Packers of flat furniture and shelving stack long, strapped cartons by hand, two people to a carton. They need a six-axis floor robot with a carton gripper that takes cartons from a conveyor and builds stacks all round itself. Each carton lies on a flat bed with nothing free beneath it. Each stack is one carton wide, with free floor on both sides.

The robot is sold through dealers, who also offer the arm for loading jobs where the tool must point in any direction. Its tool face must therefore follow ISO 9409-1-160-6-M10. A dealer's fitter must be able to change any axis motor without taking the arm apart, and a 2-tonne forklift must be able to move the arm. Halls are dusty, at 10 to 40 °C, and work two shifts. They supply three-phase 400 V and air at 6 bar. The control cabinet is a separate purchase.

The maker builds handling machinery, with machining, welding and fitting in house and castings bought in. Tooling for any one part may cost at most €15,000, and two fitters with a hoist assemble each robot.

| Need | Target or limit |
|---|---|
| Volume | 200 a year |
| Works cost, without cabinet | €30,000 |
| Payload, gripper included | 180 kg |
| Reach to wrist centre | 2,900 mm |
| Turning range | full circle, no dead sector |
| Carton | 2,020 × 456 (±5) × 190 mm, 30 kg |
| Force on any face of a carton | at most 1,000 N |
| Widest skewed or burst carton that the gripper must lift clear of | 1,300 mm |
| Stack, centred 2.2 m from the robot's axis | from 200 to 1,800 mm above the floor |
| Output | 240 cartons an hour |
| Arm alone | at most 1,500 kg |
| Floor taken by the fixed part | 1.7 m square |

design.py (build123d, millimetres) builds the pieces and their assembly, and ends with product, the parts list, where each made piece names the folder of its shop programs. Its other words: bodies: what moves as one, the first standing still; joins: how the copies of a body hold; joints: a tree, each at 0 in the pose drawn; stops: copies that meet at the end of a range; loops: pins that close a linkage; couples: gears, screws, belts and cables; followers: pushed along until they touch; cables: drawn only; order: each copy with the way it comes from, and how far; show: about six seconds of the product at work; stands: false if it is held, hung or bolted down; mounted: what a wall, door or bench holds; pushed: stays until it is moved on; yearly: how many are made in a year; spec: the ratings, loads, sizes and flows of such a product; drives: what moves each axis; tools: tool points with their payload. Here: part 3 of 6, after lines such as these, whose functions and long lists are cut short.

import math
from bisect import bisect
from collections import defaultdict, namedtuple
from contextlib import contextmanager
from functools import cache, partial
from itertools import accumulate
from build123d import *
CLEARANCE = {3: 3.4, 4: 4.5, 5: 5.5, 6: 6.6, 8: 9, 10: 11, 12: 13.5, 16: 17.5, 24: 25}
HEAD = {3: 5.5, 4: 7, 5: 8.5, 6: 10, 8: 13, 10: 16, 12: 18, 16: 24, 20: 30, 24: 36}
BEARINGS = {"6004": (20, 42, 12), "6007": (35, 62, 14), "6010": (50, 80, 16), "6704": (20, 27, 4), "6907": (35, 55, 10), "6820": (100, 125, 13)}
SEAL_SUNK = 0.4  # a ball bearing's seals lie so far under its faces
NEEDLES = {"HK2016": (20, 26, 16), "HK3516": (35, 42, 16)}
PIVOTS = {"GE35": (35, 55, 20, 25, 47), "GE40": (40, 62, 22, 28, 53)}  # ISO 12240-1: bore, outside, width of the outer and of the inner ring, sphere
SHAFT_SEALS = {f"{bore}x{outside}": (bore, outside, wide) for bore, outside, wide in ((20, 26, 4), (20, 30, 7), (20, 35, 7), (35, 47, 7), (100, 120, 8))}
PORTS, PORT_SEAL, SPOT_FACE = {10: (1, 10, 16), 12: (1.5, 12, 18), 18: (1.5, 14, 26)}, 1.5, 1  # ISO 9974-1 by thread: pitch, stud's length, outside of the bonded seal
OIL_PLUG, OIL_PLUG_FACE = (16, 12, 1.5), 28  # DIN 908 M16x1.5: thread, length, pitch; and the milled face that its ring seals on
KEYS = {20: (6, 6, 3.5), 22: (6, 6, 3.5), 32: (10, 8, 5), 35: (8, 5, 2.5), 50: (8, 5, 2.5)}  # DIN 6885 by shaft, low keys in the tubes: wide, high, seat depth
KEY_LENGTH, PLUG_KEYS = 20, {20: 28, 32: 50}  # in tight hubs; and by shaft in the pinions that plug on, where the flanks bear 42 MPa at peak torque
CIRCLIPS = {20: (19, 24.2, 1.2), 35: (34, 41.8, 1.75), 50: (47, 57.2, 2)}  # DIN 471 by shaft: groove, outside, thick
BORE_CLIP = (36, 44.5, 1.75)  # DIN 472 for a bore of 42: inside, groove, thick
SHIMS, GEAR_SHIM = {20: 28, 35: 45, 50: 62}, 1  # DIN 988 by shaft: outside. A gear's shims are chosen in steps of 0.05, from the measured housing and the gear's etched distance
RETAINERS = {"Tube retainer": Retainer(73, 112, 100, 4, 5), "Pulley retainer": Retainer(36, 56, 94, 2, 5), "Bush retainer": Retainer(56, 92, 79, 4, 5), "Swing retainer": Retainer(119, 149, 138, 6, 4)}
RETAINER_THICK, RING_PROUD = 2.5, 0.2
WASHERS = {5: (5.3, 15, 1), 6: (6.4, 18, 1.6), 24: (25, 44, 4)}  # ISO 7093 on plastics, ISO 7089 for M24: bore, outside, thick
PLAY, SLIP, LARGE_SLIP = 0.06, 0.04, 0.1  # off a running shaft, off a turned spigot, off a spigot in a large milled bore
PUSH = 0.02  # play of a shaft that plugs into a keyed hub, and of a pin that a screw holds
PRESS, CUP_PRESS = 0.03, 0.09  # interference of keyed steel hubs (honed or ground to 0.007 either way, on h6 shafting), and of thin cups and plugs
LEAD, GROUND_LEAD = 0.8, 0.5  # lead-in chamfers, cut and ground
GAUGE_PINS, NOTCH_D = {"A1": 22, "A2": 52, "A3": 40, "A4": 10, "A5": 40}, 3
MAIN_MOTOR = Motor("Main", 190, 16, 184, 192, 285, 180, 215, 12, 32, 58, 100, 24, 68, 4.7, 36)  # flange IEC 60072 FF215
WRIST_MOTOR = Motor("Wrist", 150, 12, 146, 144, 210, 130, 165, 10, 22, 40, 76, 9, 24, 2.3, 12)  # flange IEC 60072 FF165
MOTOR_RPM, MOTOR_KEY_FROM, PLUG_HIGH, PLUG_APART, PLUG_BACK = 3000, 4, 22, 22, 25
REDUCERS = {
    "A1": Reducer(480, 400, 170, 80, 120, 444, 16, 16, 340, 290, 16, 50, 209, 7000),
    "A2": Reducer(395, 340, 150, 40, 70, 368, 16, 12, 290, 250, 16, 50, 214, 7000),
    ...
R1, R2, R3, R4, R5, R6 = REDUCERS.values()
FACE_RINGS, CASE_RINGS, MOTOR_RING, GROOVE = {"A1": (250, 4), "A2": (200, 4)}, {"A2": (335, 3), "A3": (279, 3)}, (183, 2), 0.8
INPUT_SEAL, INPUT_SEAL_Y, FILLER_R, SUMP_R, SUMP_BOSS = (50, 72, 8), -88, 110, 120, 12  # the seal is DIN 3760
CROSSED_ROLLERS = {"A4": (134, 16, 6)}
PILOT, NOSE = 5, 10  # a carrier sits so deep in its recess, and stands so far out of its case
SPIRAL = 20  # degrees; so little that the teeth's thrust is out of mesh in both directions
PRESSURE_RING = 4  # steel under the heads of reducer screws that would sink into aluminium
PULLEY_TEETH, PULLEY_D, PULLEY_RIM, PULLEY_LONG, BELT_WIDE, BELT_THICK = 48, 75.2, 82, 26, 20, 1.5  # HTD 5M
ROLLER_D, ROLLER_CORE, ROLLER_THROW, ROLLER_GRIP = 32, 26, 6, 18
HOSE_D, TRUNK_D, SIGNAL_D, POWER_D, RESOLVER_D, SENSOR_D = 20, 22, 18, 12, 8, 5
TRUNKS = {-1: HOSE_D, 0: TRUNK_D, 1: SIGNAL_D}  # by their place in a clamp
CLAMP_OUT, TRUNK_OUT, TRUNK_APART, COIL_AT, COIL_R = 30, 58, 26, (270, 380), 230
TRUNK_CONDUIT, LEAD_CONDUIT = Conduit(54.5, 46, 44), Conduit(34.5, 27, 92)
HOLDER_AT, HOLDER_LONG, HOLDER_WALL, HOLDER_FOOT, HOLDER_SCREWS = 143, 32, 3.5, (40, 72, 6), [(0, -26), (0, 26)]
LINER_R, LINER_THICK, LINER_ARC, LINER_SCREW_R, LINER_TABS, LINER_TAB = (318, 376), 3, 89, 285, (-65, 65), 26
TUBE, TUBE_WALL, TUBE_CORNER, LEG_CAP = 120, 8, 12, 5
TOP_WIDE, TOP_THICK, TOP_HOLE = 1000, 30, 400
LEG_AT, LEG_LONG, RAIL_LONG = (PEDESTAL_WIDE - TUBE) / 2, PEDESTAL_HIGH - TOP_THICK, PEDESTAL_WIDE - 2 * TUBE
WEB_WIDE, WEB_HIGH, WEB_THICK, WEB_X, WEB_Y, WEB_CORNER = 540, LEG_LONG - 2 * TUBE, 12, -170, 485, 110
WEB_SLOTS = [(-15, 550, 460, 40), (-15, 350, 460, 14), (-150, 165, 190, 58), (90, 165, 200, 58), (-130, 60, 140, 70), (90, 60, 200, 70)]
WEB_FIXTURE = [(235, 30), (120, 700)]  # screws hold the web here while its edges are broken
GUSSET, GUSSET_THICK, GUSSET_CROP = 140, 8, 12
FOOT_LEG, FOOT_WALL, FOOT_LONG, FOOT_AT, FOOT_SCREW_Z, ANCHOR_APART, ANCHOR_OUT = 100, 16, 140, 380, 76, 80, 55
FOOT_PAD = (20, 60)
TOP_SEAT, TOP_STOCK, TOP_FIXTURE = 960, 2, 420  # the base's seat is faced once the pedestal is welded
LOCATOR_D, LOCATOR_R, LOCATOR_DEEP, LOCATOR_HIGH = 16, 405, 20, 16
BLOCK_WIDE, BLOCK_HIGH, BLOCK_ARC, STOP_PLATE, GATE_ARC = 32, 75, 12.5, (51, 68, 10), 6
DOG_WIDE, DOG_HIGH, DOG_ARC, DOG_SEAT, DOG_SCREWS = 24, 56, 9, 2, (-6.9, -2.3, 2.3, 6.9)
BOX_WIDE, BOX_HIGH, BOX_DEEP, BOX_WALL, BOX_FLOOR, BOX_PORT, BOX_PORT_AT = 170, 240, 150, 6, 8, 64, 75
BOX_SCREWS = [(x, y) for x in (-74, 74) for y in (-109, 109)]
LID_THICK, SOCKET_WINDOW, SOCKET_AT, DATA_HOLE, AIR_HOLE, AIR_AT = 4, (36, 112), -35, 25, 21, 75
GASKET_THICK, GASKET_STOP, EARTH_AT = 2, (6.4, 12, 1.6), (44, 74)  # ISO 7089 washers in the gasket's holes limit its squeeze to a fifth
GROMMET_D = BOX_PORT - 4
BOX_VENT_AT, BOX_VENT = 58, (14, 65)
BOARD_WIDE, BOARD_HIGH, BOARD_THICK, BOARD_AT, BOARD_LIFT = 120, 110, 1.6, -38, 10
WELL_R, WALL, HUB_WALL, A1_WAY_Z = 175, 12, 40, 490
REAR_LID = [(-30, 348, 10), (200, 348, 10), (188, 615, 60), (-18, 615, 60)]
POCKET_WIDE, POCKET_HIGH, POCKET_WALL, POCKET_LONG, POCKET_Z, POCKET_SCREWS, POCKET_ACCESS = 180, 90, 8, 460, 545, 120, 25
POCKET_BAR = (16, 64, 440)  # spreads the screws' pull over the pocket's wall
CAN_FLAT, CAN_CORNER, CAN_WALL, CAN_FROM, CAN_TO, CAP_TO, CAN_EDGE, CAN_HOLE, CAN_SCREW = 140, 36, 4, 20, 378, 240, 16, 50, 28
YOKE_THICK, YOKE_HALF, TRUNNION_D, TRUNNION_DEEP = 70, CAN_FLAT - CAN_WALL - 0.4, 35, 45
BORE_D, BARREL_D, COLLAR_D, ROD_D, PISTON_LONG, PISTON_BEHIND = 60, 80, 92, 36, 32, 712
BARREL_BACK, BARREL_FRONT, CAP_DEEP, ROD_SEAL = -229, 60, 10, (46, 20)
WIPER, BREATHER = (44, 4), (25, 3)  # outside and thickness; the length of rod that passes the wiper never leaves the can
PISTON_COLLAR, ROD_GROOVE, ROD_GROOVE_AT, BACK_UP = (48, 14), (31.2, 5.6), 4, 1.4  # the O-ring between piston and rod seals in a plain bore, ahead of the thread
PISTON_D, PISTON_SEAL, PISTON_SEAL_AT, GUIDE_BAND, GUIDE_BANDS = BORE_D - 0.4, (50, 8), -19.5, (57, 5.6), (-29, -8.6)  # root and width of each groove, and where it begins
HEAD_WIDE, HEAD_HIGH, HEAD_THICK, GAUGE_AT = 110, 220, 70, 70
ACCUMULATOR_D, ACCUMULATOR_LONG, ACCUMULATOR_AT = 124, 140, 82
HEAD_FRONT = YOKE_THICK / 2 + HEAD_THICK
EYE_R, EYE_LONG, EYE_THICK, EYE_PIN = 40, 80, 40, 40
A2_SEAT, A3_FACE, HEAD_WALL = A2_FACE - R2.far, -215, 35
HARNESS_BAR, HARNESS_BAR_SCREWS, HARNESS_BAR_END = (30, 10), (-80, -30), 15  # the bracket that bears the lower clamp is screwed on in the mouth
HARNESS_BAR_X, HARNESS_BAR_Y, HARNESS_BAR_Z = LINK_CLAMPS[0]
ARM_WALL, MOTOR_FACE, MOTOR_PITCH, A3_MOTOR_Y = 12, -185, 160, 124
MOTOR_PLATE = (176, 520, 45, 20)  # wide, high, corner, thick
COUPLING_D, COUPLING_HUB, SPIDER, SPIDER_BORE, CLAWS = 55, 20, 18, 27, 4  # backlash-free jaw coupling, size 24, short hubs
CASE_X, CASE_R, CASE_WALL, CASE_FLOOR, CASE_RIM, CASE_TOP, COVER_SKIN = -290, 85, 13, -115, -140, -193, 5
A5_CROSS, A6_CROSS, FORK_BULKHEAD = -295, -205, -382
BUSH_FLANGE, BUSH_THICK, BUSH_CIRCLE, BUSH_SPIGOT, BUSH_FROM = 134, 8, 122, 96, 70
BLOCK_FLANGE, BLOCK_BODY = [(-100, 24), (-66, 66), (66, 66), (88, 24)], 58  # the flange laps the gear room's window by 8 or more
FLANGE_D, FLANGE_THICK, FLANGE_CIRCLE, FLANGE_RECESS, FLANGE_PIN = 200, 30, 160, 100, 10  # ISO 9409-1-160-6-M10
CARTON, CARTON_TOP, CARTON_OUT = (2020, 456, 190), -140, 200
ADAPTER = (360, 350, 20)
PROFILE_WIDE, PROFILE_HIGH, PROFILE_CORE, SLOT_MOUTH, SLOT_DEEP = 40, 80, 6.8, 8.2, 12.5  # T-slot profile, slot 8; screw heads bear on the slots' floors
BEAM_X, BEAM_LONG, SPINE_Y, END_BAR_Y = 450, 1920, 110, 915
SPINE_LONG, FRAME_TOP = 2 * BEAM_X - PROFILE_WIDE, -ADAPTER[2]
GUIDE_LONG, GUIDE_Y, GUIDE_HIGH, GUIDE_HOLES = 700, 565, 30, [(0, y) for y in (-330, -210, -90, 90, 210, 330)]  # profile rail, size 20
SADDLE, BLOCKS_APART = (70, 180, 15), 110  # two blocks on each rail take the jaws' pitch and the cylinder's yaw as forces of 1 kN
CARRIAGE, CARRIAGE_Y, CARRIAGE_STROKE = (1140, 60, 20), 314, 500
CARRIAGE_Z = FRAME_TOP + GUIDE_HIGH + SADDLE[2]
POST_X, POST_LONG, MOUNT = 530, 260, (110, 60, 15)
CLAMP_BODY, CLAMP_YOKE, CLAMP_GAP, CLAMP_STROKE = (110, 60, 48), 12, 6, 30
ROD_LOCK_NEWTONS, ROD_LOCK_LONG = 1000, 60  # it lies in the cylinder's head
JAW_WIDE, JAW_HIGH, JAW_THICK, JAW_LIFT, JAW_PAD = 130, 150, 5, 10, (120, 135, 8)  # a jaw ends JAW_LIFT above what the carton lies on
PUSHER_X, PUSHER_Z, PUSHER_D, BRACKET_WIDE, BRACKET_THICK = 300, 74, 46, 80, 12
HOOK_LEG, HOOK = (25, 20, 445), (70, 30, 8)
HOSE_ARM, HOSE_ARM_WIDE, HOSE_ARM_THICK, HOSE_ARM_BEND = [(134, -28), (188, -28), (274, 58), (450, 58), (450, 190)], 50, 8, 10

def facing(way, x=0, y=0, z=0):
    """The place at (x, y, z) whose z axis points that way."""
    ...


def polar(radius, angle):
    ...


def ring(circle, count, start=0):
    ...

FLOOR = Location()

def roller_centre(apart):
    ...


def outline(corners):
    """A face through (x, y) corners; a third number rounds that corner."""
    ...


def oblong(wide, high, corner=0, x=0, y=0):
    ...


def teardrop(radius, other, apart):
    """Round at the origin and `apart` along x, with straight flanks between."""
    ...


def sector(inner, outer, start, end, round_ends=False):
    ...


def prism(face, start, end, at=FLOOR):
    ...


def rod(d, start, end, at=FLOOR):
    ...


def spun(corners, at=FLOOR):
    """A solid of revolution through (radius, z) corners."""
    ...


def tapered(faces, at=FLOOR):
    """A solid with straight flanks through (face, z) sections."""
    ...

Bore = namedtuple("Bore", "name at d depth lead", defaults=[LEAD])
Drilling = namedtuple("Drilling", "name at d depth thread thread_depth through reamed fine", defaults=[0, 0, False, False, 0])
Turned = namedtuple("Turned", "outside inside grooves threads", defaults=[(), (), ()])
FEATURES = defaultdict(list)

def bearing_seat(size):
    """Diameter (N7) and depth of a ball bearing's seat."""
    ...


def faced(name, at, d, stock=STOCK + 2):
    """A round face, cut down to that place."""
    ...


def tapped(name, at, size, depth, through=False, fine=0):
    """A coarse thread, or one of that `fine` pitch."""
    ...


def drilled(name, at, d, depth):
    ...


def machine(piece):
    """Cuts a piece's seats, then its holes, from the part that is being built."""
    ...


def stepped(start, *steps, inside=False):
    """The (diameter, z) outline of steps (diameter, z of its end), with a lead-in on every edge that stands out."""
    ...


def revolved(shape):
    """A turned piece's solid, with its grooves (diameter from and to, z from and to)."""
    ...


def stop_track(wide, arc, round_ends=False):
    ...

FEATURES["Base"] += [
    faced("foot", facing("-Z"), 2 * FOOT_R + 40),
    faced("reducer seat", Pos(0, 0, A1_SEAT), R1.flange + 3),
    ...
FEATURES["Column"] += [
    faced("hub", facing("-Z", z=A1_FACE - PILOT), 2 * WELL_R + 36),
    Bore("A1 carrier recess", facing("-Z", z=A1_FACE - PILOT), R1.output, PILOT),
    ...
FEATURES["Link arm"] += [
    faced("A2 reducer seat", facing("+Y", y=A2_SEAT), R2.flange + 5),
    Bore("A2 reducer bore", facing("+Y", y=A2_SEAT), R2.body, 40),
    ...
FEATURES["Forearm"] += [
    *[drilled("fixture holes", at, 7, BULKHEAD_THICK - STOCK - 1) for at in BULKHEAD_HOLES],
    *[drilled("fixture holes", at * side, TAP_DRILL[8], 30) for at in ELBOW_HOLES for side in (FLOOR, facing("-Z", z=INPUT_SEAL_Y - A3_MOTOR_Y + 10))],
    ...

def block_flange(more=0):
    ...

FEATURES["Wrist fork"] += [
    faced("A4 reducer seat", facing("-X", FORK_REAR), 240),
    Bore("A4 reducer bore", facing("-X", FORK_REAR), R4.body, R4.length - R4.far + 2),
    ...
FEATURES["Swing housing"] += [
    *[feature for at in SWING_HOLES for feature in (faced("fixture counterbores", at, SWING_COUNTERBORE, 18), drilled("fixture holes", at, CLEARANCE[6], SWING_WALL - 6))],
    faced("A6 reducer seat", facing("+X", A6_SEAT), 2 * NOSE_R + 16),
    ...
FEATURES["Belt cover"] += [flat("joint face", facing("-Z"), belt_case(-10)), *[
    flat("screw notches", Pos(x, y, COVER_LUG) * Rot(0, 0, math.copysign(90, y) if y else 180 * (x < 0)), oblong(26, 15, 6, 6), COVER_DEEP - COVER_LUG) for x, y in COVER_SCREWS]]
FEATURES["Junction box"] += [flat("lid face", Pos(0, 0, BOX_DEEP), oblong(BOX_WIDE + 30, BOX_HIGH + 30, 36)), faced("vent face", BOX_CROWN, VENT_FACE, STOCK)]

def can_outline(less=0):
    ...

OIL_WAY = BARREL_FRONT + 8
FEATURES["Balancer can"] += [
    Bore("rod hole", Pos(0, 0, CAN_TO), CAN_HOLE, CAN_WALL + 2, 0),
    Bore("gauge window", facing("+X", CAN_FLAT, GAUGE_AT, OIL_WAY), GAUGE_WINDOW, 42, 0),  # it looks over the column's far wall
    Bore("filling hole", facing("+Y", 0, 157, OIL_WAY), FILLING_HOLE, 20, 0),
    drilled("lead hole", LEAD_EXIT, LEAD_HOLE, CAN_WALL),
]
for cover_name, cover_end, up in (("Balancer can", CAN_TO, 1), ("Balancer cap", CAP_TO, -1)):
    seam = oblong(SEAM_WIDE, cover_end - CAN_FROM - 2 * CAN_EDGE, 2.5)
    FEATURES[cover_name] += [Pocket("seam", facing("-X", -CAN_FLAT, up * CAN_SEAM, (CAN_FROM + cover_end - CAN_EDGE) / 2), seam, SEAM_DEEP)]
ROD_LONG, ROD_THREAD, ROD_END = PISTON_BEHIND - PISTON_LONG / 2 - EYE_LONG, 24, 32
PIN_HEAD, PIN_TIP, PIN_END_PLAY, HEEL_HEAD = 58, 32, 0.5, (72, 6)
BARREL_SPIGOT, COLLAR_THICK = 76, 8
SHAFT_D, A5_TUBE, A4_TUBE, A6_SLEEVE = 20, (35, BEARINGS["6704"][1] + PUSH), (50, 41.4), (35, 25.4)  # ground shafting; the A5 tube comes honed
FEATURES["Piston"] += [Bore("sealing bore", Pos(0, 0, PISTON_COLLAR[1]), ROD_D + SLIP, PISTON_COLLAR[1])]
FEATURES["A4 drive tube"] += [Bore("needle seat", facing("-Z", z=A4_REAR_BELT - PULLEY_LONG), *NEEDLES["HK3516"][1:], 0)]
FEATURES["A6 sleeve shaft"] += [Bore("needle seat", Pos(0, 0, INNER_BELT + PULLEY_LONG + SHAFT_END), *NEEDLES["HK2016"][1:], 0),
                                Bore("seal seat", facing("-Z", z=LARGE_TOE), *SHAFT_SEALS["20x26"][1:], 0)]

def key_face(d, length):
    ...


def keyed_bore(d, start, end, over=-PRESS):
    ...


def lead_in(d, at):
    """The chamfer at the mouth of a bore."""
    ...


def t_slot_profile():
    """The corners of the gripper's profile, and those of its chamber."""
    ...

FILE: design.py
PROFILE_CORES = [(0, -PROFILE_WIDE / 2), (0, PROFILE_WIDE / 2)]
SQUARE_TUBE, PROFILE = {"type": "box", "w": TUBE, "h": TUBE, "wall": TUBE_WALL, "r": TUBE_CORNER}, {"type": "profile"}
SLOT_NUT = (12, 6, 4.5)  # wide, thick, under the profile's face
SAWN = {
    "Pedestal leg": (SQUARE_TUBE, 0, LEG_LONG),
    "Pedestal rail": (SQUARE_TUBE, -RAIL_LONG / 2, RAIL_LONG / 2),
    "Foot pad": ({"type": "rect", "w": FOOT_PAD[0], "h": FOOT_PAD[1]}, -FOOT_LONG / 2, FOOT_LONG / 2),
    "Pedestal foot": ({"type": "angle", "w": FOOT_LEG, "h": FOOT_LEG, "wall": FOOT_WALL}, -FOOT_LONG / 2, FOOT_LONG / 2),
    "Fork pocket": ({"type": "box", "w": POCKET_WIDE, "h": POCKET_HIGH, "wall": POCKET_WALL, "r": TUBE_CORNER}, -POCKET_LONG / 2, POCKET_LONG / 2),
    "Pocket bar": ({"type": "rect", "w": POCKET_BAR[0], "h": POCKET_BAR[1]}, -POCKET_BAR[2] / 2, POCKET_BAR[2] / 2),
    "Harness bracket": ({"type": "rect", "w": HARNESS_BAR[0], "h": HARNESS_BAR[1]}, HARNESS_BAR_SCREWS[0] - HARNESS_BAR_END, HARNESS_BAR_Z + HARNESS_BAR_END),
    "Spine": (PROFILE, -SPINE_LONG / 2, SPINE_LONG / 2),
    "End bar": (PROFILE, -SPINE_LONG / 2, SPINE_LONG / 2),
    "Cross beam": (PROFILE, -BEAM_LONG / 2, BEAM_LONG / 2),
    "Post": (PROFILE, -POST_LONG, 0),
    "Slot nut strip": ({"type": "rect", "w": SLOT_NUT[0], "h": SLOT_NUT[1]}, -GUIDE_LONG / 2, GUIDE_LONG / 2),
    "Carriage bar": ({"type": "rect", "w": CARRIAGE[1], "h": CARRIAGE[2]}, -CARRIAGE[0] / 2, CARRIAGE[0] / 2),
    "Saddle": ({"type": "rect", "w": SADDLE[0], "h": SADDLE[2]}, -SADDLE[1] / 2, SADDLE[1] / 2),
    "Rod lug": ({"type": "rect", "w": 50, "h": 20}, 0, 48),
    "Clamp mount": ({"type": "rect", "w": MOUNT[1], "h": MOUNT[2]}, -MOUNT[0] / 2, MOUNT[0] / 2),
    "Hook leg": ({"type": "rect", "w": HOOK_LEG[0], "h": HOOK_LEG[1]}, -HOOK_LEG[2], 0),
}
FEATURES["Pedestal leg"] += [drilled("vent", facing("+X", TUBE / 2, 0, LEG_LONG / 2), 8, TUBE_WALL)]
FEATURES["Pedestal rail"] += [drilled("vent", facing("+X", TUBE / 2), 8, TUBE_WALL)]
FEATURES["Fork pocket"] += [drilled("way for the driver", facing("+X", POCKET_WIDE / 2, 0, side * POCKET_SCREWS), POCKET_ACCESS, POCKET_WALL) for side in (1, -1)]


@cache
def sawn(piece):
    stock, start, end = SAWN[piece]
    with BuildPart() as part:
        with BuildSketch(Plane.XY.offset(start)):
            match stock:
                case {"type": "rect", "w": wide, "h": high}:
                    Rectangle(wide, high)
                case {"type": "box", "w": wide, "h": high, "wall": wall, "r": corner}:
                    RectangleRounded(wide, high, corner)
                    RectangleRounded(wide - 2 * wall, high - 2 * wall, corner - wall, mode=Mode.SUBTRACT)
                case {"type": "angle", "w": wide, "h": high, "wall": wall}:
                    Polygon((0, 0), (wide, 0), (wide, wall), (wall, wall), (wall, high), (0, high), align=None)
                case {"type": "profile"}:
                    corners, chamber = t_slot_profile()
                    Polygon(*corners, align=None)
                    Polygon(*chamber, align=None, mode=Mode.SUBTRACT)
                    with Locations(*PROFILE_CORES):
                        Circle(PROFILE_CORE / 2, mode=Mode.SUBTRACT)
        extrude(amount=end - start)
        machine(piece)
    return part.part


def make_pedestal_leg():
    return sawn("Pedestal leg")


def make_pedestal_rail():
    return sawn("Pedestal rail")


def make_foot_pad():
    return sawn("Foot pad")


def make_pedestal_foot():
    return sawn("Pedestal foot")


def make_fork_pocket():
    return sawn("Fork pocket")


def make_pocket_bar():
    return sawn("Pocket bar")


def make_harness_bracket():
    return sawn("Harness bracket")


def make_saddle():
    return sawn("Saddle")


def make_spine():
    return sawn("Spine")


def make_end_bar():
    return sawn("End bar")


def make_cross_beam():
    return sawn("Cross beam")


def make_post():
    return sawn("Post")


def make_slot_nut_strip():
    return sawn("Slot nut strip")


def make_carriage_bar():
    return sawn("Carriage bar")


def make_rod_lug():
    return sawn("Rod lug")


def make_clamp_mount():
    return sawn("Clamp mount")


def make_hook_leg():
    return sawn("Hook leg")


# ================================================================ Plates, cut flat on z = 0
def top_plate_sketch():
    with BuildSketch() as plate:
        RectangleRounded(TOP_WIDE, TOP_WIDE, 30)
        Circle(TOP_HOLE / 2, mode=Mode.SUBTRACT)
    return plate.face()


def web_sketch():
    half = WEB_WIDE / 2
    with BuildSketch() as web:
        Polygon((-half, 0), (half, 0), (half, WEB_HIGH - WEB_CORNER), (half - WEB_CORNER, WEB_HIGH), (WEB_CORNER - half, WEB_HIGH), (-half, WEB_HIGH - WEB_CORNER), align=None)
        for x, y, wide, high in WEB_SLOTS:
            with Locations((x, y)):
                RectangleRounded(wide, high, 6, mode=Mode.SUBTRACT)
    return web.face()


def gusset_sketch():
    with BuildSketch() as gusset:
        Polygon((GUSSET_CROP, 0), (GUSSET, 0), (GUSSET, GUSSET_CROP), (GUSSET_CROP, GUSSET), (0, GUSSET), (0, GUSSET_CROP), align=None)
    return gusset.face()


def motor_lid_sketch():
    with BuildSketch() as lid:
        RectangleRounded(BOX_WIDE, BOX_HIGH, 16)
        with Locations((0, SOCKET_AT)):
            RectangleRounded(*SOCKET_WINDOW, 3, mode=Mode.SUBTRACT)  # panel cut-out of a size 24 B housing
    return lid.face()


def data_lid_sketch():
    with BuildSketch() as lid:
        RectangleRounded(BOX_WIDE, BOX_HIGH, 16)
        for y, d in ((SOCKET_AT, DATA_HOLE), (AIR_AT, AIR_HOLE)):
            with Locations((0, y)):
                Circle(d / 2, mode=Mode.SUBTRACT)
    return lid.face()


def gasket_sketch():
    with BuildSketch() as gasket:
        RectangleRounded(BOX_WIDE, BOX_HIGH, 16)
        with BuildSketch(mode=Mode.SUBTRACT):
            RectangleRounded(BOX_WIDE - 2 * BOX_WALL, BOX_HIGH - 2 * BOX_WALL, 10)
            with Locations(*BOX_SCREWS):
                Circle(10, mode=Mode.SUBTRACT)
        with Locations(*BOX_SCREWS):
            Circle(GASKET_STOP[1] / 2 + 0.25, mode=Mode.SUBTRACT)
    return gasket.face()


def yoke_sketch():
    with BuildSketch() as yoke:
        add(can_outline(CAN_FLAT - YOKE_HALF))
        Circle(BARREL_D / 2 + 2.5, mode=Mode.SUBTRACT)
    return yoke.face()


def motor_plate_sketch():
    with BuildSketch() as plate:
        RectangleRounded(*MOTOR_PLATE[:3])
        with GridLocations(0, MOTOR_PITCH, 1, 3):
            Circle(WRIST_MOTOR.spigot / 2 - 2, mode=Mode.SUBTRACT)
    return plate.face()


def ring_sketch(circle, wide):
    with BuildSketch() as band:
        Circle((circle + wide) / 2)
        Circle((circle - wide) / 2, mode=Mode.SUBTRACT)
    return band.face()


def retainer_sketch(piece):
    """A ring; two screws stand in ears, clear of the pulley."""
    size = RETAINERS[piece]
    with BuildSketch() as retainer:
        Circle(size.outside / 2)
        if size.screws == 2:
            SlotCenterToCenter(size.circle, 16)
            fillet([corner for corner in retainer.vertices() if 1 < abs(corner.Y) and abs(corner.X) < size.outside / 2], 10)
        Circle(size.bore / 2, mode=Mode.SUBTRACT)
    return retainer.face()


def bracket_sketch(hole):
    low = FRAME_TOP - PROFILE_HIGH - PUSHER_Z
    with BuildSketch() as bracket:
        add(outline([(-BRACKET_WIDE / 2, low, 4), (BRACKET_WIDE / 2, low, 4), (BRACKET_WIDE / 2, 37, 30), (-BRACKET_WIDE / 2, 37, 30)]))
        Circle(hole / 2, mode=Mode.SUBTRACT)
    return bracket.face()


def liner_sketch():
    """Half of the track on which the conduits slide; its screws stand in tabs between the base's ribs"""
    with BuildSketch() as liner:
        add(sector(*LINER_R, -LINER_ARC, LINER_ARC))
        add([Rot(0, 0, angle) * oblong(2 * (LINER_R[0] - LINER_SCREW_R) + LINER_TAB, LINER_TAB, 8, LINER_R[0]) for angle in LINER_TABS])
    return liner.face()


JAW_SCREWS, JAW_LOW = [(-20, 0), (20, 0)], CARTON_TOP - CARTON[2] + JAW_LIFT - (CARRIAGE_Z - POST_LONG - MOUNT[2] - CLAMP_BODY[2] / 2)
PAD_AT, PAD_CORNER, PAD_HOLE = JAW_LOW + JAW_HIGH / 2, 6, 12


def jaw_pad_sketch():
    with BuildSketch() as pad:
        with Locations((0, PAD_AT)):
            RectangleRounded(*JAW_PAD[:2], PAD_CORNER)
        with Locations(*JAW_SCREWS):
            Circle(PAD_HOLE / 2, mode=Mode.SUBTRACT)
    return pad.face()


PLATES = {
    "Pedestal top": (top_plate_sketch, TOP_THICK + TOP_STOCK),
    "Pedestal web": (web_sketch, WEB_THICK),
    "Pedestal gusset": (gusset_sketch, GUSSET_THICK),
    "Leg cap": (lambda: oblong(TUBE - 2 * TUBE_WALL, TUBE - 2 * TUBE_WALL, TUBE_CORNER - TUBE_WALL), LEG_CAP),
    "Stop plate": (lambda: oblong(*STOP_PLATE[:2], 2), STOP_PLATE[2]),
    "A4 pressure ring": (lambda: ring_sketch(R4.out_circle, 20), PRESSURE_RING),
    "A5 pressure ring": (lambda: ring_sketch(R5.circle, 18), PRESSURE_RING),
    **{piece: (partial(retainer_sketch, piece), RETAINER_THICK) for piece in RETAINERS},
    "Loop liner": (liner_sketch, LINER_THICK),
    "Motor box lid": (motor_lid_sketch, LID_THICK),
    "Data box lid": (data_lid_sketch, LID_THICK),
    "Lid gasket": (gasket_sketch, GASKET_THICK),
    "Column lid": (lambda: outline(REAR_LID), LID_THICK),
    "Balancer yoke": (yoke_sketch, YOKE_THICK),
    "Motor plate": (motor_plate_sketch, MOTOR_PLATE[3]),
    "Adapter plate": (lambda: oblong(*ADAPTER[:2], 20), ADAPTER[2]),
    "Nose bracket": (lambda: bracket_sketch(30.5), BRACKET_THICK),
    "Tail bracket": (lambda: bracket_sketch(PUSHER_D + 0.5), BRACKET_THICK),
    "Pallet hook": (lambda: oblong(*HOOK[:2], 8, 15), HOOK[2]),
    "Jaw": (lambda: oblong(JAW_WIDE, JAW_HIGH, PAD_CORNER, 0, PAD_AT), JAW_THICK),
    "Jaw pad": (jaw_pad_sketch, JAW_PAD[2]),
}
HEAD_SCREWS = [(x, y) for x in (-40, 40) for y in (-46, 46)]

TOP_HOLES = [Pos(u * TOP_FIXTURE, v * TOP_FIXTURE, TOP_THICK + TOP_STOCK) for u in (1, -1) for v in (1, -1)]
WEB_HOLES = [Pos(side * x, y, WEB_THICK) for x, y in WEB_FIXTURE for side in (1, -1)]
FEATURES["Pedestal web"] += [drilled("fixture holes", at, 7, WEB_THICK) for at in WEB_HOLES]
FEATURES["Pedestal top"] += [faced("base seat", Pos(0, 0, TOP_THICK), TOP_SEAT, TOP_STOCK), *[drilled("fixture holes", at, 7, TOP_THICK + TOP_STOCK) for at in TOP_HOLES]]
FEATURES["Balancer yoke"] += [Bore("trunnion bore", facing(way, side * YOKE_HALF, 0, YOKE_THICK / 2), PIN_TIP, TRUNNION_DEEP) for way, side in (("+X", 1), ("-X", -1))]
FEATURES["Motor plate"] += [Bore("motor pilots", Pos(0, y, MOTOR_PLATE[3]), WRIST_MOTOR.spigot, PILOT) for y in (-MOTOR_PITCH, 0, MOTOR_PITCH)]
FEATURES["Adapter plate"] += [Bore("centring recess", Pos(0, 0, ADAPTER[2]), FLANGE_RECESS, 7)]


@cache
def plate(piece):
    sketch, thick = PLATES[piece]
    face = sketch()
    with BuildPart() as part:
        extrude(face, amount=thick, dir=(0, 0, 1))
        machine(piece)
    return part.part


def make_pedestal_top():
    return plate("Pedestal top")


def make_pedestal_web():
    return plate("Pedestal web")


def make_pedestal_gusset():
    return plate("Pedestal gusset")


def make_leg_cap():
    return plate("Leg cap")


def make_stop_plate():
    return plate("Stop plate")


def make_a4_pressure_ring():
    return plate("A4 pressure ring")


def make_a5_pressure_ring():
    return plate("A5 pressure ring")


def make_tube_retainer():
    return plate("Tube retainer")


def make_pulley_retainer():
    return plate("Pulley retainer")


def make_bush_retainer():
    return plate("Bush retainer")


def make_swing_retainer():
    return plate("Swing retainer")


def make_loop_liner():
    return plate("Loop liner")


def make_motor_box_lid():
    return plate("Motor box lid")


def make_data_box_lid():
    return plate("Data box lid")


def make_lid_gasket():
    return plate("Lid gasket")


def make_column_lid():
    return plate("Column lid")


def make_balancer_yoke():
    return plate("Balancer yoke")


def make_motor_plate():
    return plate("Motor plate")


def make_adapter_plate():
    return plate("Adapter plate")


def make_nose_bracket():
    return plate("Nose bracket")


def make_tail_bracket():
    return plate("Tail bracket")


def make_pallet_hook():
    return plate("Pallet hook")


def make_jaw_pad():
    return plate("Jaw pad")


def make_jaw():
    return plate("Jaw")


def hose_arm_bends():
    """The angle of each bend, upward."""
    slopes = [math.degrees(math.atan2(b[1] - a[1], b[0] - a[0])) for a, b in zip(HOSE_ARM, HOSE_ARM[1:])]
    return [after - before for before, after in zip(slopes, slopes[1:])]


@cache
def make_hose_arm():
    with BuildPart() as arm:
        with BuildSketch(Plane.YZ):
            with BuildLine():
                FilletPolyline(*HOSE_ARM, radius=[HOSE_ARM_BEND + HOSE_ARM_THICK * (angle > 0) for angle in hose_arm_bends()])
                offset(amount=HOSE_ARM_THICK, side=Side.LEFT)
            make_face()
        extrude(amount=HOSE_ARM_WIDE / 2, both=True)
        machine("Hose arm")
    return arm.part


@cache
def make_resolver_board():
    with BuildPart() as board:
        with BuildSketch():
            Rectangle(BOARD_WIDE, BOARD_HIGH)
        extrude(amount=BOARD_THICK)
        machine("Resolver board")
    return board.part


# ================================================================ Pieces milled from the block
@cache
def make_stop_block():
    with BuildPart() as block:
        extrude(stop_track(BLOCK_WIDE, BLOCK_ARC), amount=BLOCK_HIGH, dir=(0, 0, 1))
        machine("Stop block")
    return block.part


@cache
def make_stop_dog():
    with BuildPart() as dog:
        extrude(stop_track(DOG_WIDE, DOG_ARC), amount=DOG_HIGH, dir=(0, 0, 1))
        machine("Stop dog")
    return dog.part


FEATURES["Balancer head"] += [
    *[Bore(name, facing("-Z", z=z), d, deep) for name, z, d, deep in (
        ("collar seat", YOKE_THICK / 2, COLLAR_D, COLLAR_THICK), ("barrel seat", YOKE_THICK / 2 + COLLAR_THICK, BARREL_SPIGOT, BARREL_FRONT - YOKE_THICK / 2 - COLLAR_THICK),
        ("oil room", BARREL_FRONT, 54, 16), ("rod seal seat", BARREL_FRONT + 16, *ROD_SEAL))],
    Bore("rod way", facing("-Z", z=BARREL_FRONT + 36), ROD_D + 1, HEAD_FRONT - BARREL_FRONT - 35.5, 0),
    Bore("wiper seat", Pos(0, 0, HEAD_FRONT), *WIPER),
    *[feature for way, side in (("+Y", 1), ("-Y", -1)) for feature in (
        drilled("oil ways", facing(way, 0, side * HEAD_HIGH / 2, OIL_WAY), 8, HEAD_HIGH / 2 - 26),
        Drilling("oil ways", Pos(0, side * ACCUMULATOR_AT, HEAD_FRONT), 6, HEAD_FRONT - OIL_WAY))],
    drilled("switch way", facing("-X", -HEAD_WIDE / 2, 0, OIL_WAY), 6, HEAD_WIDE / 2 - 26),
    Drilling("gauge way", facing("+X", HEAD_WIDE / 2, GAUGE_AT, OIL_WAY), 6, HEAD_WIDE / 2),
]


@cache
def make_balancer_head():
    with BuildPart() as head:
        with BuildSketch(Plane.XY.offset(YOKE_THICK / 2)):
            Rectangle(HEAD_WIDE, HEAD_HIGH)
        extrude(amount=HEAD_THICK)
        machine("Balancer head")
    return head.part


def rod_eye_outline():
    return outline([(-EYE_LONG, -22), (0, -EYE_R, 60), (EYE_R, -EYE_R, 32), (EYE_R, EYE_R, 32), (0, EYE_R, 60), (-EYE_LONG, 22)])


EYE_SHOULDER = (EYE_THICK - PIVOTS["GE40"][2]) / 2
FEATURES["Rod eye"] += [Bore("bearing seat", Pos(0, 0, EYE_THICK), PIVOTS["GE40"][1], EYE_THICK - EYE_SHOULDER),
                        Bore("pin way", Pos(0, 0, EYE_SHOULDER), PIVOTS["GE40"][1] - 6, EYE_SHOULDER + 0.5, 0),
                        tapped("rod thread", facing("-X", -EYE_LONG, 0, EYE_THICK / 2), ROD_THREAD, ROD_END + 5)]


@cache
def make_rod_eye():
    with BuildPart() as eye:
        extrude(rod_eye_outline(), amount=EYE_THICK)
        machine("Rod eye")
    return eye.part


CROSS_APART, BLOCK_DEEP = A6_CROSS - A5_CROSS, -CASE_FLOOR - BUSH_FROM


def bearing_block_body():
    return Pos(-CROSS_APART / 2, 0) * teardrop(BLOCK_BODY / 2, BLOCK_BODY / 2, CROSS_APART)


FEATURES["Bearing block"] += [feature for x in (-CROSS_APART / 2, CROSS_APART / 2) for feature in (
    Bore("bearing seats", facing("-Z", x, 0, -BLOCK_DEEP), *bearing_seat("6004")),
    Bore("seal seats", facing("-Z", x, 0, BEARINGS["6004"][2] - BLOCK_DEEP), SHAFT_SEALS["20x35"][1], BLOCK_DEEP - BEARINGS["6004"][2]),
    Bore("bearing seats", Pos(x, 0, BUSH_THICK), *bearing_seat("6004")))]


@cache
def make_bearing_block():
    with BuildPart() as block:
        extrude(block_flange(), amount=BUSH_THICK, dir=(0, 0, 1))
        extrude(bearing_block_body(), amount=BLOCK_DEEP, dir=(0, 0, -1))
        machine("Bearing block")
    return block.part


# ================================================================ Bought pieces
def hexagon(across, start, end):
    return prism(outline(ring(across / math.cos(math.pi / 6), 6)), start, end)


def sleeve(bore, outside, start, end):
    return spun([(bore / 2, start), (outside / 2, start), (outside / 2, end), (bore / 2, end)])


@cache
def make_screw(size, length):
    """ISO 4762; from M24 a hexagon bolt, ISO 4017."""
    r, head = size / 2, HEAD[size] / 2
    with BuildPart() as screw:
        add(spun([(0, -length), (r - 0.4, -length), (r, 0.4 - length), (r, 0), (0, 0)]))
        if size < 24:
            add(spun([(0, 0), (head, 0), (head, 0.9 * size), (head - 0.1 * size, size), (0, size)]))
            add(hexagon(0.8 * size, 0.45 * size, size), mode=Mode.SUBTRACT)
        else:
            add(hexagon(HEAD[size], 0, 15))
    return screw.part


@cache
def make_dowel(d, length):
    return spun([(0, 0), (0.4 * d, 0), (d / 2, 0.1 * d), (d / 2, length - 0.1 * d), (0.4 * d, length), (0, length)])


@cache
def make_locating_pin(d=LOCATOR_D, deep=LOCATOR_DEEP, high=LOCATOR_HIGH, sword=False):
    """The sword pin's head is flatted, so that it locates only across the line to the round one."""
    shank, head = (d + PRESS) / 2, (d - SLIP) / 2
    with BuildPart() as pin:
        add(spun([(0, -deep), (shank - LEAD, -deep), (shank, 2 - deep), (shank, 0), (head, 0), (head, high - 3 * d / 8), (head - d / 8, high), (0, high)]))
        if sword:
            add([prism(oblong(d, d, 0, 0, side * 0.65 * d), 0, high) for side in (1, -1)], mode=Mode.SUBTRACT)
    return pin.part


@cache
def make_anchor():
    with BuildPart() as anchor:
        add(rod(16, -FOOT_WALL, 34))  # its length in the concrete is left off
        add(rod(34, 0, 3))
        add(hexagon(24, 3, 18))
    return anchor.part


@cache
def make_key(d, length=KEY_LENGTH):
    return prism(key_face(d, length), 0, KEYS[d][1])


@cache
def make_circlip(d):
    return sleeve(*CIRCLIPS[d][:2], 0, CIRCLIPS[d][2]).cut(prism(oblong(d, 3, 0, d / 2), -1, 3))


def make_bore_circlip():
    return sleeve(*BORE_CLIP[:2], 0, BORE_CLIP[2]).cut(prism(oblong(BORE_CLIP[1], 10, 0, BORE_CLIP[1] / 2), -1, 3))


@cache
def make_shim(d, thick):
    return sleeve(d + 0.1, SHIMS[d], 0, thick)


@cache
def make_bearing_ring(size, outer):
    bore, outside, wide = BEARINGS[size]
    race, ridge = bore + 0.32 * (outside - bore), min(1.2, 0.08 * (outside - bore))
    gap, seat = 0.05 * outer, (outside if outer else bore - 0.01) / 2
    r, low, high = race / 2 + gap, 0.35 * wide + gap, 0.65 * wide - gap  # the row of balls is drawn as a ridge
    shoulder = (bore + 2 * outside) / 6
    side = [(seat, 0), (shoulder, 0), (shoulder, SEAL_SUNK), (r, SEAL_SUNK)] if outer else [(seat, 0), (r, 0)]
    return spun([*side, (r, low), (r - ridge, low), (r - ridge, high), (r, high), *[(x, wide - z) for x, z in side[::-1]]])


@cache
def make_needle_bearing(size):
    bore, outside, wide = NEEDLES[size]
    inner, outer = (bore + SLIP) / 2, (outside + CUP_PRESS) / 2
    return spun([(inner, 0), (outer, 0, LEAD), (outer, wide, LEAD), (inner, wide)])


@cache
def make_pivot_ring(size, outer):
    """A ring of a spherical plain bearing, about its middle."""
    bore, outside, outer_wide, inner_wide, sphere = PIVOTS[size]
    with BuildPart() as pivot_ring:
        if outer:
            add(revolved(Turned(stepped(-outer_wide / 2, (outside + PRESS, outer_wide / 2)))))
            Sphere((sphere + PLAY) / 2, mode=Mode.SUBTRACT)
        else:
            add(sleeve(bore, outside, -inner_wide / 2, inner_wide / 2))
            Sphere(sphere / 2, mode=Mode.INTERSECT)
    return pivot_ring.part


@cache
def make_washer(size):
    return sleeve(*WASHERS[size][:2], 0, WASHERS[size][2])


@cache
def make_gasket_stop():
    return sleeve(*GASKET_STOP[:2], 0, GASKET_STOP[2])


def make_rod_seal():
    """A guide ring, and two lips that bear on the rod and on the seat."""
    bore, outside, lip = (ROD_D + SLIP) / 2, (ROD_SEAL[0] + CUP_PRESS) / 2, 0.45
    return spun([(bore, 0), (outside, 0), (outside + lip, 2), (outside, 8), (outside, ROD_SEAL[1]), (bore, ROD_SEAL[1]), (bore, 8), (bore - lip, 2)])


def make_rod_wiper():
    """A cased ring whose lip leans out along the rod."""
    bore, outside, wide = ROD_D / 2, (WIPER[0] + CUP_PRESS) / 2, WIPER[1]
    return spun([(bore + 1, 0), (outside, 0), (outside, wide), (bore + 2, wide), (bore + 0.6, wide + 3), (bore - 0.3, wide + 3), (bore + 1, wide - 2)])


def make_back_up_ring():
    return sleeve(ROD_GROOVE[0], ROD_D, 0, BACK_UP).cut(prism(oblong(ROD_D, 0.4, 0, ROD_D / 2), 0, BACK_UP))


def make_breather_filter():
    return rod(BREATHER[0] + CUP_PRESS, 0, BREATHER[1])


def make_piston_seal():
    """A U-ring whose lips the oil presses on the bore and on the groove's root."""
    root, bore, wide, lip = PISTON_SEAL[0] / 2, BORE_D / 2, PISTON_SEAL[1] - 0.7, 0.4
    return spun([(root, 0), (bore - 0.1, 0), (bore - 0.1, 3), (bore + lip, wide - 1), (bore - 1.2, wide), ((root + bore) / 2, 3.5), (root + 1.2, wide), (root - lip, wide - 1), (root, 3)])


@cache
def make_guide_band():
    return sleeve(GUIDE_BAND[0], BORE_D - PLAY, 0.1, GUIDE_BAND[1] - 0.1).cut(prism(oblong(BORE_D, 2, 0, BORE_D / 2), 0, GUIDE_BAND[1]))


@cache
def make_port_seal(size):
    return sleeve(size + 0.2, PORTS[size][2], 0, PORT_SEAL)


@cache
def make_o_ring(bore, cord):
    return Solid.make_torus((bore + cord) / 2, cord / 2)


def face_groove(bore, cord):
    return sleeve(bore - 0.3 * cord, bore + 2.4 * cord, -GROOVE * cord, 0)


@cache
def make_shaft_seal(shaft, seat, wide):
    """A radial seal, its lip toward the oil at +z."""
    bore, outside, skin = shaft / 2, (seat + CUP_PRESS) / 2, min(2, (seat - shaft) / 8)
    return spun([(bore + skin / 2, 0), (outside, 0), (outside, wide), (outside - skin, wide), (outside - skin, skin), (bore + 1.5 * skin, skin),
                 (bore + 1.5 * skin, wide - skin / 2), (bore - 0.22 * skin, wide - skin)])


def plug_at(motor, side):
    """Where a lead leaves its plug: power (1) or resolver (-1)."""
    return motor.body / 2 + PLUG_HIGH, side * PLUG_APART, 60 - motor.length + PLUG_BACK


@cache
def make_motor_stator(motor):
    back, shaft = -motor.length, motor.shaft / 2 + PLAY / 2
    with BuildPart() as stator:
        with BuildSketch():
            RectangleRounded(motor.flange, motor.flange, 18)
        extrude(amount=-motor.thick)
        with BuildSketch():
            Rectangle(motor.body, motor.body)
            Rectangle(motor.corner, motor.corner, rotation=45, mode=Mode.INTERSECT)
        extrude(amount=back + 24)
        add(spun([(0, back), (0.4 * motor.body, back, 6), (0.42 * motor.body, back + 24), (0, back + 24)]))
        for z in (back + 80, -motor.thick - 26):  # seams of the brake housing and the front shield
            add(prism(oblong(300, 300).cut(Face(Wire.make_circle(motor.body / 2 - 2))).face(), z, z + 2), mode=Mode.SUBTRACT)
        add(sleeve(motor.rotor, motor.spigot - LARGE_SLIP, 0, 3.5))
        if motor is not WRIST_MOTOR:
            add(face_groove(*MOTOR_RING), mode=Mode.SUBTRACT)
        for side in (1, -1):
            x, y, z = plug_at(motor, side)
            add(prism(oblong(PLUG_HIGH + 15, 28, 4, x - PLUG_HIGH / 2 + 6.5, y), z - PLUG_BACK - 14, z - PLUG_BACK + 14))
            add(rod(24 + 2 * side, z - PLUG_BACK, z, Pos(x, y)))
        add(spun([(0, 4), (shaft, 4), (shaft, -28), (motor.rotor / 2 + 1, -28), (motor.rotor / 2 + 1, back + 84), (0.36 * motor.body, back + 84), (0.36 * motor.body, back + 40),
                  (27, back + 40), (27, back + 8), (0, back + 8)]), mode=Mode.SUBTRACT)
        add([rod(CLEARANCE[motor.screw], -motor.thick, 0, Pos(x, y)) for x, y in ring(motor.circle, 4, 45)], mode=Mode.SUBTRACT)
    return stator.part


@cache
def make_motor_rotor(motor):
    key_length = PLUG_KEYS.get(motor.shaft, KEY_LENGTH)
    with BuildPart() as rotor:
        add(revolved(Turned(stepped(10 - motor.length, (motor.shaft, motor.reach)))))
        add(rod(motor.rotor, 84.2 - motor.length, -28.2))
        add(facing("+X", motor.shaft / 2 - KEYS[motor.shaft][2], 0, MOTOR_KEY_FROM + key_length / 2) * make_key(motor.shaft, key_length))
    return rotor.part


@cache
def make_motor_brake(motor):
    return sleeve(motor.shaft + 1, 0.72 * motor.body, 40 - motor.length, 80 - motor.length)


@cache
def make_motor_resolver(motor):
    return sleeve(motor.shaft + 1, 54, 12 - motor.length, 36 - motor.length)


def reducer_inside(axis):
    """The case's bore, the main bearings' bore and width, and the depth at which each bearing begins."""
    gear = REDUCERS[axis]
    wall = round(gear.body * 0.04)
    seat, wide, behind = CROSSED_ROLLERS.get(axis, (gear.output - wall, round(gear.length * 0.14), 10))
    return gear.body - 2 * wall, seat, wide, (NOSE + 12, gear.length - wide - behind)


@cache
def make_reducer_case(axis):
    gear = REDUCERS[axis]
    bore, _, wide, (front, rear) = reducer_inside(axis)
    with BuildPart() as case:
        add(sleeve(bore, gear.body - LARGE_SLIP, -gear.length, -NOSE))
        add(sleeve(bore, gear.flange, -gear.far, -gear.near))
        add(sleeve(bore - 8, bore, -rear, -front - wide))  # pin ring; the pins and the discs' lobes are left plain
        if axis != "A5":
            add(sleeve(0 if axis == "A1" else gear.bore, bore, -gear.length, 5 - gear.length))
        if axis == "A1":
            add(rod(36, -gear.length - SUMP_BOSS, -gear.length, Pos(SUMP_R, 0)))
        if axis in CASE_RINGS:
            add(sleeve(gear.body - 2 * GROOVE * CASE_RINGS[axis][1], gear.body, -gear.far - 12, -gear.far - 8), mode=Mode.SUBTRACT)
            add([rod(40, -gear.length, 5 - gear.length, Pos(x, y)) for x, y in ring(bore - 44, 8)], mode=Mode.SUBTRACT)  # open to the oil room
        machine(f"{axis} reducer case")
    return case.part


@cache
def make_reducer_carrier(axis):
    gear = REDUCERS[axis]
    bore, seat, wide, (front, rear) = reducer_inside(axis)
    disc = (rear - front - wide - 3) / 2
    with BuildPart() as carrier:
        add(rod(gear.output - LARGE_SLIP, 0.1 - front, 0))
        add(rod(seat - PLAY, 0, 6 * (axis != "A5") - gear.length))
        for k, side in enumerate((1, -1)):  # two cycloid discs, half a turn apart
            top = -front - wide - 1 - k * (disc + 1)
            add(rod(bore - 12, top - disc, top, Pos(1.5 * side, 0)))
        add(rod(gear.bore, -gear.length, -8 * (axis in ("A3", "A6"))), mode=Mode.SUBTRACT)
        add(rod(gear.bore + 10, -30.1, -17.9), mode=Mode.SUBTRACT)
        if axis in FACE_RINGS:
            add(face_groove(*FACE_RINGS[axis]), mode=Mode.SUBTRACT)
        machine(f"{axis} reducer carrier")
    return carrier.part


@cache
def make_reducer_bearing(axis):
    bore, seat, wide, _ = reducer_inside(axis)
    return sleeve(seat, bore, -wide, 0)


@cache
def make_reducer_seal(axis):
    return sleeve(REDUCERS[axis].output - LARGE_SLIP + SLIP, reducer_inside(axis)[0], -NOSE - 10, -NOSE)


@cache
def make_reducer_input(axis):
    """The input pinion, with a keyed bore for the shaft that drives it."""
    gear = REDUCERS[axis]
    motor_face = A3_FACE - A3_MOTOR_Y
    with BuildPart() as pinion:
        add(rod(gear.bore + 10 - PLAY, -30, -18))  # its bearing in the carrier
        if axis in ("A1", "A2"):
            add(rod(gear.bore - 2, 6 - gear.length, HUB_WALL - 8))
            add(keyed_bore(MAIN_MOTOR.shaft, HUB_WALL - MAIN_MOTOR.reach - 2, HUB_WALL, PUSH), mode=Mode.SUBTRACT)
        elif axis == "A3":
            add(revolved(Turned(stepped(motor_face + 8, (INPUT_SEAL[0], -gear.length - 2), (gear.bore - 2, -12)), ())))
            add(keyed_bore(MAIN_MOTOR.shaft, motor_face, motor_face + MAIN_MOTOR.reach + 2, PUSH), mode=Mode.SUBTRACT)
        elif axis == "A4":
            add(sleeve(A4_TUBE[1], gear.bore - PLAY, -gear.length, 0))
            add(keyed_bore(A4_TUBE[0], -47, 0, PUSH), mode=Mode.SUBTRACT)
            add(lead_in(A4_TUBE[0], FLOOR), mode=Mode.SUBTRACT)
        else:
            add(rod(gear.bore - PLAY, 2 - gear.length, -10))
            add(keyed_bore(SHAFT_D, *((-46, 0) if axis == "A5" else (-gear.length, -33)), PUSH), mode=Mode.SUBTRACT)
            add(lead_in(SHAFT_D, Pos(0, 0, -10) if axis == "A5" else facing("-Z", z=2 - gear.length)), mode=Mode.SUBTRACT)
    return pinion.part


@cache
def make_pulley(bore, over=-PRESS):
    """Flanged on the inner side only, so that a slackened belt slides off."""
    with BuildPart() as pulley:
        with BuildSketch(Plane.XY.offset(3.5)):
            Polygon(*[polar(PULLEY_D / 2 - deep, 360 * (k + share) / PULLEY_TEETH) for k in range(PULLEY_TEETH)
                      for share, deep in ((0, 0), (0.3, 0), (0.45, 2.1), (0.85, 2.1))], align=None)
        extrude(amount=PULLEY_LONG - 3.5)
        add([rod(bore + 6, 0, 2), rod(PULLEY_RIM, 2, 3.5)])
        add([keyed_bore(bore, 0, PULLEY_LONG, over), lead_in(bore, facing("-Z"))], mode=Mode.SUBTRACT)
    return pulley.part


def claws(start, end, turn=0):
    return [prism(sector(SPIDER_BORE / 2 + 4, COUPLING_D / 2, -11, 11), start, end, Rot(0, 0, turn + 360 * k / CLAWS)) for k in range(CLAWS)]


@cache
def make_coupling_hub(bore, turn):
    """A keyed hub whose screw clamps it on its shaft; the slit and the screw are left off"""
    with BuildPart() as hub:
        add([rod(COUPLING_D, -COUPLING_HUB, 0), *claws(0, SPIDER - 2, turn)])
        add([keyed_bore(bore, -COUPLING_HUB, 0, 0), lead_in(bore, facing("-Z", z=-COUPLING_HUB))], mode=Mode.SUBTRACT)
    return hub.part


@cache
def make_coupling_spider():
    with BuildPart() as spider:
        add(sleeve(SPIDER_BORE, COUPLING_D - 1, 0, SPIDER - 1))
        add([*claws(0, SPIDER), *claws(0, SPIDER, 180 / CLAWS)], mode=Mode.SUBTRACT)
    return spider.part


def belt_path(apart, out):
    """The loop so far out from the pulleys' tips, bowed in by the roller."""
    near, far, roller = Vector(), Vector(apart, 0), roller_centre(apart)
    large, small = PULLEY_D / 2 + out, ROLLER_D / 2 + BELT_THICK - out
    a, b = (Vector(*polar(1, math.degrees(math.atan2(to.Y, to.X) + side * math.acos((large + small) / to.length)))) for to, side in ((roller, 1), (roller - far, -1)))
    down = Vector(0, -1)
    return Face(Wire([
        Edge.make_three_point_arc(near + a * large, (-large, 0), near + down * large), Edge.make_line(near + down * large, far + down * large),
        Edge.make_three_point_arc(far + down * large, (apart + large, 0), far + b * large), Edge.make_line(far + b * large, roller - b * small),
        Edge.make_three_point_arc(roller - b * small, roller + down * small, roller - a * small), Edge.make_line(roller - a * small, near + a * large)]))


@cache
def make_belt(apart):
    with BuildPart() as belt:  # its teeth are left off
        add(prism(belt_path(apart, BELT_THICK - 0.02), 4, 4 + BELT_WIDE))
        add(prism(belt_path(apart, 0.02), 0, PULLEY_LONG), mode=Mode.SUBTRACT)
    return belt.part


@cache
def make_roller_eccentric():
    with BuildPart() as core:
        add([rod(ROLLER_CORE - PLAY, 2, PULLEY_LONG), rod(ROLLER_CORE + 2 - PLAY, 8, 20), rod(14, 0, 2, Pos(0.5 - ROLLER_THROW, 0))])
        add(Pos(ROLLER_THROW, 0) * hexagon(6, ROLLER_GRIP, PULLEY_LONG), mode=Mode.SUBTRACT)
        machine("Roller eccentric")
    return core.part


@cache
def make_roller_ring():
    bore, r, end = ROLLER_CORE / 2, ROLLER_D / 2, PULLEY_LONG
    return spun([(bore, 2), (r + 2.5, 2), (r + 2.5, 3.5), (r, 3.5), (r, end - 1.5), (r + 2.5, end - 1.5), (r + 2.5, end), (bore, end),
                 (bore, 20.05), (bore + 1, 20.05), (bore + 1, 7.95), (bore, 7.95)])


@cache
def make_mitre_gear(gear, bore, hand, phase=0):
    """Spiral bevel teeth on a 45 degree cone whose apex is the origin; hand is 1 for right and -1 for left."""
    m, radius, lean = gear.module, gear.module * gear.teeth / 2, math.sqrt(0.5)
    cone = radius / lean
    toe = 1 - gear.face / cone

    def involute(r):
        angle = math.acos(min(cone * math.cos(math.radians(20)) / r, 1))
        return math.tan(angle) - angle

    side = [polar(r, math.degrees((math.pi / 4 - 0.04) * m / cone + involute(cone) - involute(r))) for r in (cone + k * m for k in (-1.5, -0.6, 0, 0.5, 1))]
    heel_tooth = [Vector(radius + (r - cone) * lean, y, radius - (r - cone) * lean) for r, y in [*side, *[(r, -y) for r, y in side[::-1]]]]
    shares, twist = [0.995 + (toe - 0.99) * k / 3 for k in range(4)], hand * math.degrees(math.tan(math.radians(SPIRAL))) / lean
    tooth = Solid.make_loft([Wire.make_polygon([(p * share).rotate(Axis.Z, twist * math.log(share)) for p in heel_tooth]) for share in shares])
    root, back = (radius - 1.25 * m * lean, radius + 1.25 * m * lean), gear.back - GEAR_SHIM
    with BuildPart() as wheel:
        add(spun([(0, root[1] * toe), (root[0] * toe, root[1] * toe), root, (root[0] - 4, root[1] + 4), (gear.hub / 2, root[1] + 4), (gear.hub / 2, back - 2),
                  (bore / 2 + 3, back - 2), (bore / 2 + 3, back), (0, back)]))
        add([Rot(0, 0, 360 * (k + phase) / gear.teeth) * tooth for k in range(gear.teeth)])
        add([keyed_bore(bore, 0, back), lead_in(bore, Pos(0, 0, back))], mode=Mode.SUBTRACT)
    return wheel.part


def studded(size, length, *shapes):
    """A fitting that stands on z = 0 on its own thread."""
    with BuildPart() as fitting:
        add(rod(size, -length, 0))
        add(list(shapes))
    return fitting.part


@cache
def make_buffer(d, high, size):
    return studded(size, size, spun([(0, 0), (d / 2, 0), (d / 2, high, 3), (0, high)]))


@cache
def make_plug(size):
    return studded(size, min(size, OIL_PLUG[1]), rod(size + 6, 0, 5).cut(hexagon(size / 2, 1, 5)))


def make_taper_oil_plug():
    return studded(*OIL_PLUG[:2], hexagon(10, 0, 7))


def make_box_vent():
    d, high = BOX_VENT
    return studded(10, 8, hexagon(17, 0, 8), spun([(0, 8), (d / 2, 8), (d / 2, high, 3), (0, high)]))


def make_gauge_cartridge(axis):
    return studded(10, 8, hexagon(19, 0, 8), rod(16, 8, 20), rod(NOTCH_D, -GAUGE_PINS[axis], 0))


@cache
def make_accumulator():
    r, top = ACCUMULATOR_D / 2, 14 + ACCUMULATOR_LONG
    return studded(18, PORTS[18][1], hexagon(32, 0, 16), spun([(0, 14), (r, 14, 50), (r, top, 50), (0, top)]), rod(22, top - 2, top + 16))


def make_filling_coupling():
    return studded(10, PORTS[10][1], hexagon(17, 0, 8), rod(16, 8, 34))


def make_relief_valve():
    return studded(18, PORTS[18][1], hexagon(27, 0, 10), rod(24, 10, 34).cut(rod(6, -15, 15, facing("+X", z=18))))


def make_pressure_gauge():
    return studded(12, PORTS[12][1], hexagon(19, 0, 18), rod(50, 18, 44))


SWITCH_PLUG = (22, 30)  # where the lead leaves: beside the axis, and along it


def make_pressure_switch():
    return studded(12, PORTS[12][1], hexagon(24, 0, 10), rod(22, 10, 42), rod(12, 0, SWITCH_PLUG[0], facing("-X", z=SWITCH_PLUG[1])))


@cache
def make_hose_clamp(play=0):
    return studded(8, 10, rod(16, 0, CLAMP_OUT - 14), facing("+X", z=CLAMP_OUT) * sleeve(HOSE_D + play, HOSE_D + 20, -12, 12))


@cache
def make_harness_clamp():
    block = prism(oblong(3 * TRUNK_APART + 6, 40, 12, 0, TRUNK_OUT), -12, 12, facing("+X"))
    holes = [rod(d, -13, 13, facing("+X", 0, k * TRUNK_APART, TRUNK_OUT)) for k, d in TRUNKS.items()]
    return studded(8, 10, rod(24, 0, TRUNK_OUT - 18), block.cut(*holes), hexagon(13, TRUNK_OUT + 20, TRUNK_OUT + 25))


@cache
def make_conduit_holder():
    """It grips the conduits' ends on its -y side, and the bundles of cables on the other."""
    half, (low, high) = HOLDER_LONG / 2, (TRUNK_CONDUIT, LEAD_CONDUIT)
    with BuildPart() as holder:
        add(prism(oblong(*HOLDER_FOOT[:2], 8), 0, HOLDER_FOOT[2]))
        add(prism(oblong(HOLDER_FOOT[0], HOLDER_LONG), 0, low.out))
        add(prism(teardrop(low.d / 2 + HOLDER_WALL, high.d / 2 + HOLDER_WALL, high.out - low.out), -half, half, facing("-Y", z=low.out) * Rot(0, 0, 90)))
        for conduit in (low, high):
            add([rod(d, start, half, facing("-Y", z=conduit.out)) for d, start in ((conduit.d, -4), (conduit.bundle, -half))], mode=Mode.SUBTRACT)
        machine("Conduit holder")
    return holder.part


@cache
def make_blanking_cap(d, rim):
    r = (d + CUP_PRESS) / 2
    return spun([(0, 0), (r - 3, 0), (r - 3, -10), (r - LEAD, -10), (r, LEAD - 10), (r, 0), (rim / 2, 0), (rim / 2, 4, 2), (0, 4)])


def make_cable_entry(cables):
    """A split rubber grommet that seals a port and relieves the cables in it."""
    r = GROMMET_D / 2 + 0.3
    with BuildPart() as entry:
        add(spun([(0, -4), (r - 1, -4), (r + 1.2, -1), (r + 1.2, 0), (r, 0), (r + 1, BOX_FLOOR), (r + 3, BOX_FLOOR), (r + 3, BOX_FLOOR + 3), (0, BOX_FLOOR + 3)]))
        add([rod(d, -4, BOX_FLOOR + 3, Pos(x, y)) for x, y, d in cables], mode=Mode.SUBTRACT)
    return entry.part


LUG_OUT, LUG_HIGH = 14, 12


@cache
def make_earth_lug():
    with BuildPart() as lug:
        add([sleeve(6.4, 12, 0, 1), prism(oblong(LUG_OUT - 4, 6, 0, LUG_OUT / 2 + 2), 0, 1), rod(8, 0, LUG_HIGH, Pos(LUG_OUT, 0))])
    return lug.part


def make_earth_stud():
    return studded(8, 10, hexagon(13, 0, 14), rod(8, 14, 18))


SPLITTER, SPLITTER_SCREWS = (112, 44, 46), [(-48, 0), (48, 0)]


def make_harness_splitter():
    with BuildPart() as splitter:
        add(prism(oblong(*SPLITTER[:2], 6), 0, SPLITTER[2]))
        machine("Harness splitter")
    return splitter.part


def make_motor_connector():
    """Bulkhead housing with the hood of the cabinet's cable latched on."""
    with BuildPart() as connector:
        add(prism(oblong(56, 146, 4), 0, 5))
        add(prism(oblong(SOCKET_WINDOW[0] - 2, SOCKET_WINDOW[1] - 2, 3), -22, 0))
        add(tapered([(oblong(46, 120, 6), 5), (oblong(46, 120, 6), 80), (oblong(42, 84, 6), 104)]))
        add(hexagon(36, 104, 124))
        machine("Motor connector")
    return connector.part


def make_flanged_socket(piece, d):
    with BuildPart() as socket:
        add(prism(oblong(44, 44, 4), 0, 5))
        add([rod(d - 1, -16, 0), rod(d + 3, 5, 48), rod(d - 3, 48, 66)])
        machine(piece)
    return socket.part

@cache
def make_guide_rail():
    with BuildPart() as rail:
        with BuildSketch(Plane.XZ):
            Polygon((-10, 0), (10, 0), (10, 7), (7, 10), (10, 13), (10, 17.5), (-10, 17.5), (-10, 13), (-7, 10), (-10, 7), align=None)
        extrude(amount=GUIDE_LONG / 2, both=True)
        machine("Guide rail")
    return rail.part


@cache
def make_guide_block():
    with BuildPart() as block:
        with BuildSketch(Plane.XZ):
            side = [(10.05, 17.55), (10.05, 13), (7.05, 10), (10.05, 7), (10.05, 4.5), (22, 4.5), (22, GUIDE_HIGH)]
            Polygon(*side, *[(-x, z) for x, z in side[::-1]], align=None)
        extrude(amount=38, both=True)
        machine("Guide block")
    return block.part


PUSHER_HEAD = 50 + ROD_LOCK_LONG
PUSHER_BACK, PUSHER_TIP = -PUSHER_HEAD - CARRIAGE_STROKE - 30, CARRIAGE_Y - 10 - SPINE_Y - PROFILE_WIDE / 2


@cache
def make_pusher_barrel():
    with BuildPart() as barrel:
        add([rod(PUSHER_D, PUSHER_BACK - 30, 0), rod(30, 0, 30)])
        add([rod(40, PUSHER_BACK, -PUSHER_HEAD), rod(16, -PUSHER_HEAD, 30)], mode=Mode.SUBTRACT)
    return barrel.part


@cache
def make_pusher_rod():
    with BuildPart() as piston:
        add([rod(40 - PLAY, PUSHER_BACK, PUSHER_BACK + 30), rod(16 - PLAY, PUSHER_BACK, PUSHER_TIP), rod(12, PUSHER_TIP, PUSHER_TIP + 20)])
    return piston.part


@cache
def make_pusher_nut():
    return hexagon(41, 0, 10).cut(rod(30, 0, 10))


@cache
def make_clamp_body():
    """A guided air cylinder, z along its stroke from its front face."""
    with BuildPart() as body:
        add(prism(oblong(CLAMP_BODY[0], CLAMP_BODY[2], 2), -CLAMP_BODY[1], 0))
        add([rod(40, -15 - CLAMP_STROKE, -5), rod(16, -20, 0), *[rod(12, -CLAMP_BODY[1], 0, Pos(x, 0)) for x in (-33, 33)]], mode=Mode.SUBTRACT)
        machine("Clamp cylinder")
    return body.part
